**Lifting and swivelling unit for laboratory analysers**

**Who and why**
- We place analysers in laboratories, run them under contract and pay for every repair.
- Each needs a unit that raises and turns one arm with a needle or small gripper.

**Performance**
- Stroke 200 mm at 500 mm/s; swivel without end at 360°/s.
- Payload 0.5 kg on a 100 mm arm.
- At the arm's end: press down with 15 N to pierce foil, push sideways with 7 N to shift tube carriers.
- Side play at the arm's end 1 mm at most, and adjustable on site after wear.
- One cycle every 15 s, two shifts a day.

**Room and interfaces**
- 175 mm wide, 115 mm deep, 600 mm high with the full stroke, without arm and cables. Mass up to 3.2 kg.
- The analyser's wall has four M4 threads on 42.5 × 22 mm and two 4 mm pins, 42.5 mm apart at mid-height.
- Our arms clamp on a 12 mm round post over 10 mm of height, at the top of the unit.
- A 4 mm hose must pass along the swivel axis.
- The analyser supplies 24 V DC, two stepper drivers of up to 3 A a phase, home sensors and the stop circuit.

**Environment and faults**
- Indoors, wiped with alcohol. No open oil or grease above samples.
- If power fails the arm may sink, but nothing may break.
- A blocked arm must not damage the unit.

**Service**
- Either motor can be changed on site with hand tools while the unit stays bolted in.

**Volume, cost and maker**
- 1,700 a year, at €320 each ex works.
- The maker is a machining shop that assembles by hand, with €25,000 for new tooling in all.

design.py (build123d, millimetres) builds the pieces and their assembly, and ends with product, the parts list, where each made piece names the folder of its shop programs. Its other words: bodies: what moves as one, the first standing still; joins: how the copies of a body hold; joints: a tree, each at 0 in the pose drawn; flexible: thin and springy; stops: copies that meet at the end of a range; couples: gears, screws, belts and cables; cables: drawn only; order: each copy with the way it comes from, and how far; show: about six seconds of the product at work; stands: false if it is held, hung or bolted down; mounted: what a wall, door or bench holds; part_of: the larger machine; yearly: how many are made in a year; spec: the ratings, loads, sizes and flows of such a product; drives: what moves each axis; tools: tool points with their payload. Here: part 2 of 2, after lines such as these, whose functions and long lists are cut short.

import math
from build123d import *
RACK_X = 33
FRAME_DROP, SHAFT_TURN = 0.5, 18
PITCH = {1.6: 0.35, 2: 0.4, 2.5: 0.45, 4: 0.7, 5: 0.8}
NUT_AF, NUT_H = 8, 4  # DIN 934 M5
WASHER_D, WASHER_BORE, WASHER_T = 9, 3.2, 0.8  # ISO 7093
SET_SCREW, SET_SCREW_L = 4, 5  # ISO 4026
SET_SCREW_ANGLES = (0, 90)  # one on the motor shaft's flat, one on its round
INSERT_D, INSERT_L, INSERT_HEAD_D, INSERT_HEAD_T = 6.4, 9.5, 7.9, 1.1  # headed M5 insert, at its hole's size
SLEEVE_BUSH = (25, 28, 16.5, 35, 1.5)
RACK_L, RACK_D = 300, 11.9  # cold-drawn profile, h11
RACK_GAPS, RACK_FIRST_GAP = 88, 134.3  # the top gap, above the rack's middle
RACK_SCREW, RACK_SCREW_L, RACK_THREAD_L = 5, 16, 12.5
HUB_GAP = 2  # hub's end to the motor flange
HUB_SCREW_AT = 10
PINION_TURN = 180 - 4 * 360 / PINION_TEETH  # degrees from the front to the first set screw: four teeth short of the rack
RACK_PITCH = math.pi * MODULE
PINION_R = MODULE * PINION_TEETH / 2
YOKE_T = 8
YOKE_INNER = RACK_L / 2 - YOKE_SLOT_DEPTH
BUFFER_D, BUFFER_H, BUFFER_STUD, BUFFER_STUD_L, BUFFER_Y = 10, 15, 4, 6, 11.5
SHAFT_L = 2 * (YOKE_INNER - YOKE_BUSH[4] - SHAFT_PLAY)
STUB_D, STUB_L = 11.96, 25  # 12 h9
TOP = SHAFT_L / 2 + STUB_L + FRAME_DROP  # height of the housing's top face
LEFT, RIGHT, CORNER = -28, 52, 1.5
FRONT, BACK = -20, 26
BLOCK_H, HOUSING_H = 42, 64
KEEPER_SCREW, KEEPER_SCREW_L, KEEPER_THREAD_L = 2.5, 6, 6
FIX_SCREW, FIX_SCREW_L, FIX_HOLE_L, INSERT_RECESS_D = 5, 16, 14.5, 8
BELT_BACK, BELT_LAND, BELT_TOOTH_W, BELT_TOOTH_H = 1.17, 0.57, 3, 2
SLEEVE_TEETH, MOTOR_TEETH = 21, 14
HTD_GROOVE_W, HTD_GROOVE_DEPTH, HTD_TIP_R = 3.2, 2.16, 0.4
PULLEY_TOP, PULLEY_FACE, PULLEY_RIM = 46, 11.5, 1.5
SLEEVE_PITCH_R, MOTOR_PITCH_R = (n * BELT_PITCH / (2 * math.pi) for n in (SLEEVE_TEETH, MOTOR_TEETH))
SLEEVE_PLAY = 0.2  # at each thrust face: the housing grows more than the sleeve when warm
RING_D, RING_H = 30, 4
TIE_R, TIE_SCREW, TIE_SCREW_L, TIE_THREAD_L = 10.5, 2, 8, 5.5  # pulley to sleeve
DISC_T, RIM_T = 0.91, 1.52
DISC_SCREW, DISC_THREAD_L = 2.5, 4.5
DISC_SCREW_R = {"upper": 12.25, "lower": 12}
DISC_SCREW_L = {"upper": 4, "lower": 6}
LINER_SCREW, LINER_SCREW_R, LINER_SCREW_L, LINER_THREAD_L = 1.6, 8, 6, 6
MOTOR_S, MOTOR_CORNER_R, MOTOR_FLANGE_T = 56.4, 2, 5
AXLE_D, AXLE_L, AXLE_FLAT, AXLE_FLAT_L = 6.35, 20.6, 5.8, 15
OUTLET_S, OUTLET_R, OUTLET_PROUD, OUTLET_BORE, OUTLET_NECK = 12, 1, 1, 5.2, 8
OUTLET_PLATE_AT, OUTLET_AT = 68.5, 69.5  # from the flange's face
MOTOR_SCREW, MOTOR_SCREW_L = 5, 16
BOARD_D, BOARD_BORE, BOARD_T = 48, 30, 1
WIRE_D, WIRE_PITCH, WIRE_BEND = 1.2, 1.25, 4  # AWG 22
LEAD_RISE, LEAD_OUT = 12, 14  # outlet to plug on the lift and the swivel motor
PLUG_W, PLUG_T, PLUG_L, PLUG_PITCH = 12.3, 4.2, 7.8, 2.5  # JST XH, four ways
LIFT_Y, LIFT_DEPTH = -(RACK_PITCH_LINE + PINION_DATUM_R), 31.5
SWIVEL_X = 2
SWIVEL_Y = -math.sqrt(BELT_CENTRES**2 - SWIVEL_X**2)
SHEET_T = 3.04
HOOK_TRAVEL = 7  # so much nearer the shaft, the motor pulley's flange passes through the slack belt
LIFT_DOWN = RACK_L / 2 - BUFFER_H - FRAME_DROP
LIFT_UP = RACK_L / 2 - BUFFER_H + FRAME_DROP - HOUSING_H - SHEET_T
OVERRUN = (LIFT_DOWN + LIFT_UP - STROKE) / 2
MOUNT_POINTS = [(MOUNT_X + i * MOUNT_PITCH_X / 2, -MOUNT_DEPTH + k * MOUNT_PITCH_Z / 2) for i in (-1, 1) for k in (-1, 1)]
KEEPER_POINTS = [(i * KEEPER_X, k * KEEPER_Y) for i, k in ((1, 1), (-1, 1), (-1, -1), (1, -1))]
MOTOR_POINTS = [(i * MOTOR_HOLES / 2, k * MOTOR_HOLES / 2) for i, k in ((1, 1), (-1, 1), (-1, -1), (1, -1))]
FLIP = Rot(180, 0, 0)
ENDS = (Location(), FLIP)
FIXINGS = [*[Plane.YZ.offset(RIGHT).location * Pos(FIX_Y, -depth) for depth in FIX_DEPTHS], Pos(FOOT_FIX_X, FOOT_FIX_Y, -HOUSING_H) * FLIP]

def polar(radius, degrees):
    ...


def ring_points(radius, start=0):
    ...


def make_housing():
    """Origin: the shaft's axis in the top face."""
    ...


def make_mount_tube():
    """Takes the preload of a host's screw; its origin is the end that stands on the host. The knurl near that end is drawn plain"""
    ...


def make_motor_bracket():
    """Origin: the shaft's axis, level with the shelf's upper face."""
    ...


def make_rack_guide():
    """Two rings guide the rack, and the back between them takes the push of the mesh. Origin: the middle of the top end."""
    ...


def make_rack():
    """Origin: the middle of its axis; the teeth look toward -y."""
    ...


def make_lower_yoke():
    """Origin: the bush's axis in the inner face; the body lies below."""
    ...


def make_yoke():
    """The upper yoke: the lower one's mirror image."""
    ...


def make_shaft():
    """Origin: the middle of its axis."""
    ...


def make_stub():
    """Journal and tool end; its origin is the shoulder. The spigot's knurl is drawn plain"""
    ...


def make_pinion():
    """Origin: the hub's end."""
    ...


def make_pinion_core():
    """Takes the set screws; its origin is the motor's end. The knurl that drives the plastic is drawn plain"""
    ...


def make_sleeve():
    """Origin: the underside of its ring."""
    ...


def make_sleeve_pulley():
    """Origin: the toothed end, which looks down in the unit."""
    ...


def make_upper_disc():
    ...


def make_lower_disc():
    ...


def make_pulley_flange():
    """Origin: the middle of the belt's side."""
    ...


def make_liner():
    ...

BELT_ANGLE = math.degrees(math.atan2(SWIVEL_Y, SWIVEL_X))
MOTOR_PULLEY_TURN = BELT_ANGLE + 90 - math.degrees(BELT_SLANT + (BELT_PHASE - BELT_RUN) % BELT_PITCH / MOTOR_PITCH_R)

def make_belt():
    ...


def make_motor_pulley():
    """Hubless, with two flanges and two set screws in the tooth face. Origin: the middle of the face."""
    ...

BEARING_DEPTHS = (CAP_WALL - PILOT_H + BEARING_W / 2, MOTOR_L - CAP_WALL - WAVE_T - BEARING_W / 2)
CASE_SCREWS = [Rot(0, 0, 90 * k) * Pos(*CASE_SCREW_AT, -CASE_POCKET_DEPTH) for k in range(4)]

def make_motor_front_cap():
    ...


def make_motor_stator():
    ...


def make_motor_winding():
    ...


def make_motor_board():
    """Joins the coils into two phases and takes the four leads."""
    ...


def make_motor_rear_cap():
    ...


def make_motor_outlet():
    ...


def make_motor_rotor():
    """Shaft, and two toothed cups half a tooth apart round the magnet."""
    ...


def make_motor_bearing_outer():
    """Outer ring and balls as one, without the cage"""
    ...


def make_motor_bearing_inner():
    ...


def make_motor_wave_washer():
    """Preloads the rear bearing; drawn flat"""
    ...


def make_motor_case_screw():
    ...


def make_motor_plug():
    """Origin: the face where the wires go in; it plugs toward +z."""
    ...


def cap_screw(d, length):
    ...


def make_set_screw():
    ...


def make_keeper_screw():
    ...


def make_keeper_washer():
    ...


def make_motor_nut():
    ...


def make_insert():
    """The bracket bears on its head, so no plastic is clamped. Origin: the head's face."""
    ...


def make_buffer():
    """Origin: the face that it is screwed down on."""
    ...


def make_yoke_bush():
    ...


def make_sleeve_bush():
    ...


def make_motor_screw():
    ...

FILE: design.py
def make_rack_screw():
    return cap_screw(RACK_SCREW, RACK_SCREW_L)


def make_bracket_screw():
    return cap_screw(FIX_SCREW, FIX_SCREW_L)


def make_upper_disc_screw():
    return cap_screw(DISC_SCREW, DISC_SCREW_L["upper"])


def make_lower_disc_screw():
    return cap_screw(DISC_SCREW, DISC_SCREW_L["lower"])


def make_liner_screw():
    return cap_screw(LINER_SCREW, LINER_SCREW_L)


def make_tie_screw():
    return cap_screw(TIE_SCREW, TIE_SCREW_L)


# ---------------------------------------------------------------- places

UNIT = Pos(0, 0, TOP)
TURNED = UNIT * Rot(0, 0, SHAFT_TURN)
FRAME = UNIT * Pos(0, 0, -FRAME_DROP)
SHAFT = FRAME * Rot(0, 0, SHAFT_TURN)
BUSH_FACES = (UNIT, UNIT * Pos(0, 0, -BLOCK_H) * FLIP)
YOKES = [FRAME * end * Pos(0, 0, YOKE_INNER) * FLIP for end in ENDS]
BUFFERS = [FRAME * Pos(RACK_X, BUFFER_Y) * end * Pos(0, 0, RACK_L / 2) * FLIP for end in ENDS]
RING_TOP = TURNED * Pos(0, 0, SLEEVE_PLAY + RING_H)
PULLEY_END = TURNED * Pos(0, 0, -PULLEY_TOP - PULLEY_RIM - PULLEY_FACE)
DISCS = (RING_TOP, PULLEY_END * FLIP * Pos(0, 0, RIM_T))
BELT_Z = TOP - PULLEY_TOP - PULLEY_RIM - PULLEY_FACE / 2

LIFT_MOTOR = Plane((RIGHT + SHEET_T, LIFT_Y, TOP - LIFT_DEPTH), x_dir=(0, -1, 0), z_dir=(-1, 0, 0)).location
SWIVEL_MOTOR = Pos(SWIVEL_X, SWIVEL_Y, TOP - HOUSING_H - SHEET_T)
MOTORS = (LIFT_MOTOR, SWIVEL_MOTOR)
MESH_OFFSET = math.remainder(RACK_FIRST_GAP - FRAME_DROP + LIFT_DEPTH, RACK_PITCH)  # nearest tooth gap, above the pinion's axis
ROTORS = (LIFT_MOTOR * Rot(0, 0, PINION_TURN - math.degrees(MESH_OFFSET / PINION_R)), SWIVEL_MOTOR * Rot(0, 0, MOTOR_PULLEY_TURN))
PINION = ROTORS[0] * Pos(0, 0, HUB_GAP)
MOTOR_PULLEY = Pos(SWIVEL_X, SWIVEL_Y, BELT_Z) * Rot(0, 0, MOTOR_PULLEY_TURN)
SET_SCREWS = [hub * Rot(0, 0, angle) * Pos(tip + SET_SCREW_L, 0) * Rot(0, 90, 0) for hub in (PINION * Pos(0, 0, HUB_SCREW_AT), MOTOR_PULLEY)
              for angle, tip in zip(SET_SCREW_ANGLES, (AXLE_FLAT - AXLE_D / 2, AXLE_D / 2))]

# The leads, 300 mm as sold, are drawn short, and the outlets are their grommets
OUTLET_Y = -MOTOR_S / 2 - OUTLET_PROUD
LEAD_BEHIND = -MOTOR_S / 2 - PLUG_T
PLUGS = (LIFT_MOTOR * Plane((LEAD_BEHIND, OUTLET_Y + LEAD_RISE, -OUTLET_PLATE_AT), x_dir=(0, 0, 1), z_dir=(0, 1, 0)).location,
         SWIVEL_MOTOR * Plane((0, OUTLET_Y - LEAD_OUT, -OUTLET_AT), x_dir=(1, 0, 0), z_dir=(0, -1, 0)).location)

if __name__ == "__main__":
    stub, liner, mount_tube, buffer = make_stub(), make_liner(), make_mount_tube(), make_buffer()
    yoke_bush, sleeve_bush, keeper_washer, keeper_screw = make_yoke_bush(), make_sleeve_bush(), make_keeper_washer(), make_keeper_screw()
    motor_screw, motor_nut, rack_screw, bracket_screw = make_motor_screw(), make_motor_nut(), make_rack_screw(), make_bracket_screw()
    upper_disc_screw, lower_disc_screw, liner_screw = make_upper_disc_screw(), make_lower_disc_screw(), make_liner_screw()
    tie_screw, set_screw, insert = make_tie_screw(), make_set_screw(), make_insert()
    front_cap, stator, winding, board = make_motor_front_cap(), make_motor_stator(), make_motor_winding(), make_motor_board()
    rear_cap, outlet, rotor, plug = make_motor_rear_cap(), make_motor_outlet(), make_motor_rotor(), make_motor_plug()
    outer_ring, inner_ring = make_motor_bearing_outer(), make_motor_bearing_inner()
    wave_washer, case_screw = make_motor_wave_washer(), make_motor_case_screw()
    assembly = Compound(children=[
        UNIT * make_housing(),  # Housing-1
        *[UNIT * Plane.XZ.offset(-BACK).location * Pos(x, z) * mount_tube for x, z in MOUNT_POINTS],  # Mount tube
        UNIT * Pos(0, 0, -HOUSING_H) * make_motor_bracket(),  # Motor bracket-1
        UNIT * Pos(RACK_X, 0, 0) * make_rack_guide(),  # Rack guide-1
        *[face * Pos(0, 0, -SLEEVE_BUSH[4]) * sleeve_bush for face in BUSH_FACES],  # Sleeve bush
        *[face * Pos(x, y) * keeper_washer for face in BUSH_FACES for x, y in KEEPER_POINTS],  # Keeper washer
        *[face * Pos(x, y, WASHER_T) * keeper_screw for face in BUSH_FACES for x, y in KEEPER_POINTS],  # Keeper screw
        *[UNIT * place * insert for place in FIXINGS],  # Insert
        *[UNIT * place * Pos(0, 0, SHEET_T) * bracket_screw for place in FIXINGS],  # Bracket screw
        TURNED * Pos(0, 0, SLEEVE_PLAY) * make_sleeve(),  # Sleeve-1
        PULLEY_END * make_sleeve_pulley(),  # Sleeve pulley-1
        *[PULLEY_END * Pos(x, y, PULLEY_FACE) * FLIP * tie_screw for x, y in ring_points(TIE_R, 45)],  # Tie screw
        *[end * liner for end in (RING_TOP, PULLEY_END * FLIP)],  # Liner
        PULLEY_END * FLIP * make_pulley_flange(),  # Pulley flange-1
        DISCS[0] * make_upper_disc(),  # Upper disc-1
        DISCS[1] * make_lower_disc(),  # Lower disc-1
        *[DISCS[0] * Pos(x, y, DISC_T) * upper_disc_screw for x, y in ring_points(DISC_SCREW_R["upper"])],  # Upper disc screw
        *[DISCS[1] * Pos(x, y, DISC_T) * lower_disc_screw for x, y in ring_points(DISC_SCREW_R["lower"])],  # Lower disc screw
        *[disc * Pos(x, y, DISC_T) * liner_screw for disc in DISCS for x, y in ring_points(LINER_SCREW_R)],  # Liner screw
        SHAFT * make_shaft(),  # Shaft-1
        *[SHAFT * end * Pos(0, 0, SHAFT_L / 2) * stub for end in ENDS],  # Stub
        FRAME * Pos(RACK_X, 0, 0) * make_rack(),  # Rack-1
        YOKES[0] * make_yoke(),  # Yoke-1
        YOKES[1] * make_lower_yoke(),  # Lower yoke-1
        *[place * buffer for place in BUFFERS],  # Buffer
        *[place * yoke_bush for place in YOKES],  # Yoke bush
        *[place * Pos(RACK_X, 0, -YOKE_T) * FLIP * rack_screw for place in YOKES],  # Rack screw
        PINION * make_pinion(),  # Pinion-1
        PINION * make_pinion_core(),  # Pinion core-1
        MOTOR_PULLEY * make_motor_pulley(),  # Motor pulley-1
        *[place * set_screw for place in SET_SCREWS],  # Set screw
        Pos(0, 0, BELT_Z) * Rot(0, 0, BELT_ANGLE) * make_belt(),  # Belt-1
        *[motor * Pos(x, y, -MOTOR_FLANGE_T) * FLIP * motor_screw for motor in MOTORS for x, y in MOTOR_POINTS],  # Motor screw
        *[motor * Pos(x, y, SHEET_T) * motor_nut for motor in MOTORS for x, y in MOTOR_POINTS],  # Motor nut
        *[motor * front_cap for motor in MOTORS],  # Motor front cap
        *[motor * stator for motor in MOTORS],  # Motor stator
        *[motor * winding for motor in MOTORS],  # Motor winding
        *[motor * board for motor in MOTORS],  # Motor board
        *[motor * rear_cap for motor in MOTORS],  # Motor rear cap
        *[motor * outlet for motor in MOTORS],  # Motor outlet
        *[motor * wave_washer for motor in MOTORS],  # Motor wave washer
        *[motor * place * case_screw for motor in MOTORS for place in CASE_SCREWS],  # Motor case screw
        *[motor * Pos(0, 0, -depth) * outer_ring for motor in MOTORS for depth in BEARING_DEPTHS],  # Motor bearing outer
        *[motor * Pos(0, 0, -depth) * inner_ring for motor in MOTORS for depth in BEARING_DEPTHS],  # Motor bearing inner
        *[place * rotor for place in ROTORS],  # Motor rotor
        *[place * plug for place in PLUGS],  # Motor plug
    ])


# ---------------------------------------------------------------- product


def copies(name, first, last):
    return [f"{name}-{k}" for k in range(first, last + 1)]


def thread(d, start, end, male=False):
    return {"male": male, "d": d, "pitch": PITCH[d], "from": list(start), "to": list(end)}


def put(names, way, travel):
    return {"put": [names] if isinstance(names, str) else names, "from": way, "travel": travel}


def put_set_screw(n):
    return put(f"Set screw-{n}", list(Plane(SET_SCREWS[n - 1]).z_dir), 40)


def motor_rotor(n):
    return [f"Motor rotor-{n}", *copies("Motor bearing inner", 2 * n - 1, 2 * n)]


def whole_motor(n):
    return [*[f"Motor {part}-{n}" for part in ("front cap", "stator", "winding", "board", "rear cap", "outlet", "wave washer", "plug")],
            *copies("Motor case screw", 4 * n - 3, 4 * n), *copies("Motor bearing outer", 2 * n - 1, 2 * n), *motor_rotor(n)]


def motor_part(material, finish, grams):
    return {"bought": "NEMA 23 stepper motor, 56 x 76, D shaft 6.35, 1.9 N m, 24 V 2.8 A, four leads", "material": material, "finish": finish, "grams": grams}


def stainless(standard):
    return {"bought": standard, "material": "stainless steel A2", "finish": "stainless steel"}


def lead(n, k):
    """Wire k (-1.5 to 1.5) of motor n, from the connection board through the outlet to the plug."""
    close, spread, board_y = k * WIRE_PITCH, k * PLUG_PITCH, -BOARD_D / 2
    if n == 1:  # close under the lift motor and up behind it
        z, under = close - OUTLET_AT, OUTLET_Y - WIRE_BEND / 2
        way = [((0, board_y, z), (0, -1, 0)), ((0, under + WIRE_BEND, z), (0, -1, 0)), ((-WIRE_BEND, under, z), (-1, 0, 0)),
               ((LEAD_BEHIND + WIRE_BEND, under, z), (-1, 0, 0)), ((LEAD_BEHIND, under + WIRE_BEND, z), (0, 1, 0)),
               ((LEAD_BEHIND, OUTLET_Y + LEAD_RISE + WIRE_D, spread - OUTLET_PLATE_AT), (0, 1, 0))]
    else:  # straight out
        way = [((x, y, -OUTLET_AT), (0, -1, 0)) for x, y in ((close, board_y), (close, OUTLET_Y), (spread, OUTLET_Y - LEAD_OUT - WIRE_D))]
    motor = Plane(MOTORS[n - 1])
    return {"d": WIRE_D, "finish": "black plastic",
            "through": [["base", list(motor.from_local_coords(at)), list(motor.from_local_coords(to) - motor.origin)] for at, to in way]}


UP, DOWN, FROM_RIGHT, FROM_LEFT, FROM_FRONT, FROM_BACK = [0, 0, 1], [0, 0, -1], [1, 0, 0], [-1, 0, 0], [0, -1, 0], [0, 1, 0]
HOLDING_TORQUE = 1.9  # N m; half of it is counted on in motion
BELT_RATIO = SLEEVE_TEETH / MOTOR_TEETH
LIFT_FORCE, SWIVEL_TORQUE = HOLDING_TORQUE * 1000 / PINION_R, HOLDING_TORQUE * BELT_RATIO  # at a stall, before friction
# The lift loses in the mesh and in the guides, which the rack's offset cocks; the swivel in the dry bushes, which bear the belt's pull
EFFICIENCY = {"lift": 0.65, "swivel": 0.55}
PAYLOAD_KG, PAYLOAD_ARM = 0.5, 100  # the load may hang on an arm of that length
TOOL_Z = SHAFT_L + 2 * STUB_L
WORK_BOTTOM, WORK_TOP = OVERRUN - LIFT_DOWN, LIFT_UP - OVERRUN

product = {
    "name": "Lift-and-swivel unit",
    "yearly": 1700,
    "pieces": {
        "Housing": {"folder": "housing", "material": "acetal (POM)", "finish": "white plastic"},
        "Mount tube": {"folder": "mount_tube", "material": "stainless steel 304", "finish": "stainless steel"},
        "Motor bracket": {"folder": "motor_bracket", "material": "stainless steel 304", "finish": "stainless steel"},
        "Rack guide": {"folder": "rack_guide", "material": "acetal (POM)", "finish": "#2e2a26 plastic"},  # a dry-running bearing compound
        "Liner": {"folder": "liner", "material": "acetal (POM)", "finish": "#e6d49a plastic"},  # a dry-running bearing compound
        "Sleeve": {"folder": "sleeve", "material": "aluminium 6061-T6", "finish": "aluminium"},
        "Sleeve pulley": {"folder": "sleeve_pulley", "material": "aluminium 6061-T6", "finish": "aluminium"},
        "Pulley flange": {"folder": "pulley_flange", "material": "aluminium 5052-H32", "finish": "aluminium"},
        "Upper disc": {"folder": "upper_disc", "material": "stainless steel 304", "finish": "stainless steel"},
        "Lower disc": {"folder": "lower_disc", "material": "stainless steel 304", "finish": "stainless steel"},
        "Shaft": {"folder": "shaft", "material": "aluminium 6063-T6", "finish": "#94795a anodised aluminium"},
        "Stub": {"folder": "stub", "material": "stainless steel 303", "finish": "stainless steel"},
        "Rack": {"folder": "rack", "material": "aluminium 6061-T6", "finish": "#7d684e anodised aluminium"},
        "Yoke": {"folder": "yoke", "material": "aluminium 6061-T6", "finish": "aluminium"},
        "Lower yoke": {"folder": "lower_yoke", "material": "aluminium 6061-T6", "finish": "aluminium"},
        "Pinion": {"folder": "pinion", "material": "acetal (POM)", "finish": "white plastic"},
        "Pinion core": {"folder": "pinion_core", "material": "stainless steel 303", "finish": "stainless steel"},
        "Yoke bush": {"bought": "flanged plain bush 12 x 14 x 9, flange 20, plastic", "material": "filled pa6 with solid lubricant", "finish": "#e6d49a plastic", "grams": 0.8},
        "Sleeve bush": {"bought": "flanged plain bush 25 x 28 x 16.5, flange 35, plastic", "material": "filled pa6 with solid lubricant", "finish": "#e6d49a plastic", "grams": 3.7},
        "Buffer": {"bought": f"stop buffer {BUFFER_D} x {BUFFER_H}, polyurethane rubber 90 Shore A, steel stud M{BUFFER_STUD} x {BUFFER_STUD_L}", "material": "polyurethane rubber",
                   "finish": "black rubber", "grams": 2.5, "threads": [thread(BUFFER_STUD, (0, 0, 0), (0, 0, -BUFFER_STUD_L), male=True)]},
        "Belt": {"bought": "timing belt HTD 5M, 10 wide, endless, 180 long, 36 teeth", "material": "rubber", "finish": "black rubber", "grams": 7, "flexible": True},
        "Motor pulley": {"bought": "timing pulley HTD 5M, 14 teeth, 10 mm belt, bore 6.35", "material": "aluminium 6061", "finish": "aluminium", "grams": 11,
                         "threads": [thread(SET_SCREW, polar(AXLE_D / 2, a) + (0,), polar(MOTOR_PITCH_R - BELT_LAND - HTD_GROOVE_DEPTH, a) + (0,)) for a in SET_SCREW_ANGLES]},
        "Motor front cap": motor_part("die-cast aluminium", "black paint", 50),
        "Motor stator": motor_part("laminated steel", "#2e2a26 paint", 460),
        "Motor winding": motor_part("copper", "copper", 95),
        "Motor board": motor_part("FR4", "green plastic", 2),
        "Motor rear cap": motor_part("die-cast aluminium", "black paint", 38),
        "Motor outlet": motor_part("PA6", "black plastic", 0.3),
        "Motor wave washer": motor_part("spring steel", "steel", 0.4),
        "Motor case screw": motor_part("steel", "blackened steel", 4),
        "Motor bearing outer": motor_part("bearing steel", "steel", 9),
        "Motor bearing inner": motor_part("bearing steel", "steel", 3),
        "Motor rotor": motor_part("steel and magnet", "ground steel", 330),
        "Motor plug": {"bought": "keyed crimp plug JST XHP-4, 3 A", "material": "PA6", "finish": "black plastic", "grams": 0.5},
        "Motor screw": stainless(f"ISO4762 M{MOTOR_SCREW}x{MOTOR_SCREW_L}"),
        "Motor nut": {**stainless(f"hexagon nut DIN 934 M{MOTOR_SCREW}"), "grams": 1.1, "threads": [thread(MOTOR_SCREW, (0, 0, 0), (0, 0, NUT_H))]},
        "Rack screw": stainless(f"ISO4762 M{RACK_SCREW}x{RACK_SCREW_L}"),
        "Bracket screw": stainless(f"ISO4762 M{FIX_SCREW}x{FIX_SCREW_L}"),
        "Keeper screw": stainless(f"ISO7380 M{KEEPER_SCREW}x{KEEPER_SCREW_L}"),
        "Keeper washer": {**stainless("large washer ISO7093 M3, 9 x 0.8"), "grams": 0.35},
        "Upper disc screw": stainless(f"ISO4762 M{DISC_SCREW}x{DISC_SCREW_L['upper']}"),
        "Lower disc screw": stainless(f"ISO4762 M{DISC_SCREW}x{DISC_SCREW_L['lower']}"),
        "Liner screw": stainless(f"ISO4762 M{LINER_SCREW}x{LINER_SCREW_L}"),
        "Tie screw": stainless(f"ISO4762 M{TIE_SCREW}x{TIE_SCREW_L}"),
        "Set screw": stainless(f"ISO4026 M{SET_SCREW}x{SET_SCREW_L}"),
        "Insert": {"bought": f"knurled heat-set insert with head, M{FIX_SCREW} x {INSERT_L}, for a {INSERT_D} hole", "material": "brass", "finish": "brass", "grams": 1.7,
                   "threads": [thread(FIX_SCREW, (0, 0, 0), (0, 0, -INSERT_HEAD_T - INSERT_L))]},
    },
    "bodies": {
        "base": ["Housing-1"],
        "frame": ["Rack-1", "Yoke-1", "Lower yoke-1", *copies("Yoke bush", 1, 2), *copies("Rack screw", 1, 2), *copies("Buffer", 1, 2)],
        "shaft": ["Shaft-1", *copies("Stub", 1, 2)],
        "sleeve": ["Sleeve-1", "Sleeve pulley-1", "Pulley flange-1", "Upper disc-1", "Lower disc-1", *copies("Liner", 1, 2), *copies("Tie screw", 1, 4),
                   *copies("Upper disc screw", 1, 4), *copies("Lower disc screw", 1, 4), *copies("Liner screw", 1, 8)],
        "lift rotor": [*motor_rotor(1), "Pinion-1", "Pinion core-1", *copies("Set screw", 1, 2)],
        "swivel rotor": [*motor_rotor(2), "Motor pulley-1", *copies("Set screw", 3, 4)],
    },
    # The bushes are sold oversize and drawn at their seats' size
    "joins": [
        *[[f"Sleeve bush-{n}", "Housing-1", "press"] for n in (1, 2)],
        ["Yoke bush-1", "Yoke-1", "press"],
        ["Yoke bush-2", "Lower yoke-1", "press"],
        *[[tube, "Housing-1", "press"] for tube in copies("Mount tube", 1, 4)],
        ["Liner-1", "Upper disc-1", "press"],
        ["Liner-2", "Pulley flange-1", "press"],
        *[[f"Stub-{n}", "Shaft-1", "press"] for n in (1, 2)],
        ["Pinion core-1", "Pinion-1", "press"],
        *[[f"Insert-{n}", "Housing-1", "press"] for n in (1, 2, 3)],  # pressed in hot, so that the plastic flows into the knurl
    ],
    "joints": [
        {"name": "lift", "type": "slide", "on": "base", "moves": "frame", "at": [RACK_X, 0, TOP - LIFT_DEPTH], "axis": UP, "range": [-LIFT_DOWN, LIFT_UP]},
        {"name": "swivel", "type": "hinge", "on": "frame", "moves": "shaft", "at": [0, 0, TOP], "axis": UP},
        {"name": "sleeve", "type": "hinge", "on": "base", "moves": "sleeve", "at": [0, 0, TOP - BLOCK_H / 2], "axis": UP},
        {"name": "lift rotor", "type": "hinge", "on": "base", "moves": "lift rotor", "at": list(LIFT_MOTOR.position), "axis": FROM_RIGHT},
        {"name": "swivel rotor", "type": "hinge", "on": "base", "moves": "swivel rotor", "at": list(SWIVEL_MOTOR.position), "axis": UP},
    ],
    "stops": [
        {"joint": "lift", "at": -LIFT_DOWN, "between": ["Buffer-1", "Housing-1"]},
        {"joint": "lift", "at": LIFT_UP, "between": ["Buffer-2", "Motor bracket-1"]},
    ],
    "couples": [
        {"follows": "lift rotor", "drive": "lift", "ratio": math.degrees(1 / PINION_R), "between": ["Pinion-1", "Rack-1"]},
        # The sleeve turns the shaft, by both liners, which are drawn in line and not as set
        {"follows": "sleeve", "drive": "swivel", "ratio": 1, "between": ["Liner-2", "Shaft-1"]},
        {"follows": "swivel rotor", "drive": "sleeve", "ratio": BELT_RATIO, "between": ["Motor pulley-1", "Sleeve pulley-1"], "belt": "Belt-1"},
    ],
    "drives": [
        {"joint": "lift", "by": ["Motor stator-1", "Motor rotor-1"], "rated": int(EFFICIENCY["lift"] * LIFT_FORCE / 2),
         "peak": int(EFFICIENCY["lift"] * LIFT_FORCE), "speed": 500, "brake": False},
        {"joint": "swivel", "by": ["Motor stator-2", "Motor rotor-2"], "rated": round(EFFICIENCY["swivel"] * SWIVEL_TORQUE / 2, 2),
         "peak": round(EFFICIENCY["swivel"] * SWIVEL_TORQUE, 2), "speed": 360, "brake": False},
    ],
    "tools": [{"on": "Stub-1", "at": [0, 0, TOOL_Z], "payload_kg": PAYLOAD_KG}],

    # Supply: one rail, 24 V DC, 4 A, from the host instrument.
    # Lift motor: the host's chopper driver 1, 2.8 A a phase, by Motor plug-1 and four AWG 22 leads (A+, A-, B+, B-).
    # Swivel motor: the host's chopper driver 2, likewise, by Motor plug-2 and four leads.
    # At rest the drivers cut to 1 A: that holds four times the weight, and keeps the motors cool beside the plastic.
    # Stop circuit, in the host: the stop button or a mains failure drops a relay, which cuts the rail and, by two break contacts
    # of 3 A, shorts both phases of the lift motor. So braked, the loaded frame sinks at about 12 mm/s onto its buffer, where it also parks.
    # The unit has no brake, encoder, sensor or fan, and no cable crosses a joint; fuse, guard and home sensors are the host's.
    # It homes the lift on the lower yoke's heel, then the swivel on the notch in the pulley's flange.
    "cables": [lead(n, k) for n in (1, 2) for k in (-1.5, -0.5, 0.5, 1.5)],
    # Each motor comes off by its own four screws. The belt comes off downward after the lower yoke, the swivel motor and the pulley's flange.
    "order": [
        {"put": ["Housing-1"]},
        put(copies("Insert", 1, 2), FROM_RIGHT, 20),
        put("Insert-3", DOWN, 20),
        put(copies("Mount tube", 1, 4), FROM_BACK, 50),  # pressed flush with the back face
        put("Sleeve bush-1", UP, 30),
        put("Sleeve bush-2", DOWN, 50),
        put(copies("Keeper washer", 1, 4), UP, 10),
        put(copies("Keeper screw", 1, 4), UP, 20),
        put(copies("Keeper washer", 5, 8), DOWN, 40),
        put(copies("Keeper screw", 5, 8), DOWN, 40),
        put("Rack guide-1", DOWN, 80),
        put("Motor bracket-1", DOWN, 80),
        put("Bracket screw-3", DOWN, 30),
        put(copies("Bracket screw", 1, 2), FROM_RIGHT, 30),
        put("Sleeve-1", UP, 60),
        put("Sleeve pulley-1", DOWN, 40),
        put(copies("Tie screw", 1, 4), DOWN, 40),
        put("Belt-1", DOWN, 30),
        {"group": "lower liner", "steps": [{"put": ["Liner-2"]}, put("Pulley flange-1", DOWN, 10), put("Lower disc-1", DOWN, 10), put(copies("Liner screw", 5, 8), DOWN, 20)]},
        put("@lower liner", DOWN, 30),
        put(copies("Lower disc screw", 1, 4), DOWN, 20),
        {"group": "swivel drive", "steps": [{"put": whole_motor(2)}, put("Motor pulley-1", UP, 30), put_set_screw(3), put_set_screw(4)]},
        {"put": ["@swivel drive"], "path": [[0, HOOK_TRAVEL, 0], [0, 0, -40]]},  # up into the slack belt, then forward
        put(copies("Motor screw", 5, 8), DOWN, 130),
        put(copies("Motor nut", 5, 8), UP, 10),  # tightened while a spring balance pulls the motor forward with 80 N, the belt's tension
        {"group": "upper liner", "steps": [{"put": ["Liner-1"]}, put("Upper disc-1", UP, 10), put(copies("Liner screw", 1, 4), UP, 20)]},
        put("@upper liner", UP, 20),
        {"group": "shaft", "steps": [{"put": ["Shaft-1"]}, put("Stub-1", UP, 30), put("Stub-2", DOWN, 30)]},
        put("@shaft", UP, 200),
        # The backlash is set here: the disc is turned as far as the shaft still slides through its stroke with 2 N, and screwed down with 0.5 N m
        put(copies("Upper disc screw", 1, 4), UP, 20),
        put("Rack-1", UP, 180),
        {"group": "upper yoke", "steps": [{"put": ["Yoke-1"]}, put("Yoke bush-1", DOWN, 20), put("Buffer-1", DOWN, 20)]},
        put("@upper yoke", UP, 40),
        put("Rack screw-1", UP, 40),
        {"group": "lower yoke", "steps": [{"put": ["Lower yoke-1"]}, put("Yoke bush-2", UP, 20), put("Buffer-2", UP, 20)]},
        put("@lower yoke", DOWN, 40),
        put("Rack screw-2", DOWN, 40),
        {"group": "pinion", "steps": [{"put": ["Pinion-1"]}, put("Pinion core-1", FROM_RIGHT, 30)]},
        {"group": "lift drive", "steps": [{"put": whole_motor(1)}, put("@pinion", FROM_LEFT, 30), put_set_screw(1), put_set_screw(2)]},
        put("@lift drive", FROM_RIGHT, 100),  # set to 0.1 backlash with the rack against its guide
        put(copies("Motor nut", 1, 2), UP, 20),  # held in a spanner while the screws go in
        put("Motor nut-3", DOWN, 20),
        put("Motor nut-4", FROM_FRONT, 20),
        put(copies("Motor screw", 1, 4), FROM_RIGHT, 100),
    ],
    "show": [
        {"move": {"lift": WORK_BOTTOM}, "seconds": 0.9},
        {"move": {"lift": WORK_TOP}, "seconds": 1.1},
        {"move": {"swivel": 180}, "seconds": 0.9},
        {"move": {"lift": WORK_BOTTOM / 2}, "seconds": 0.8},
        {"move": {"lift": WORK_TOP}, "seconds": 0.8},
        {"move": {"swivel": 360}, "seconds": 0.9},
        {"move": {"lift": 0}, "seconds": 0.6},
    ],
    "stands": False,
    "mounted": ["Housing-1"],
    "part_of": "laboratory analyser",
    "spec": {
        "size": [159, None, 342],
        "grams": 2700,
        "volts": 24,
        "mates": [["Motor bracket-1", "NEMA 23"]],
        "loads": [{"on": "Stub-1", "newtons": round(9.81 * PAYLOAD_KG), "way": DOWN, "at": [-PAYLOAD_ARM, 0, TOOL_Z]},
                  {"joint": "lift", "newtons": int(LIFT_FORCE)}, {"joint": "swivel", "newton_metres": round(SWIVEL_TORQUE, 2)}],
    },
}
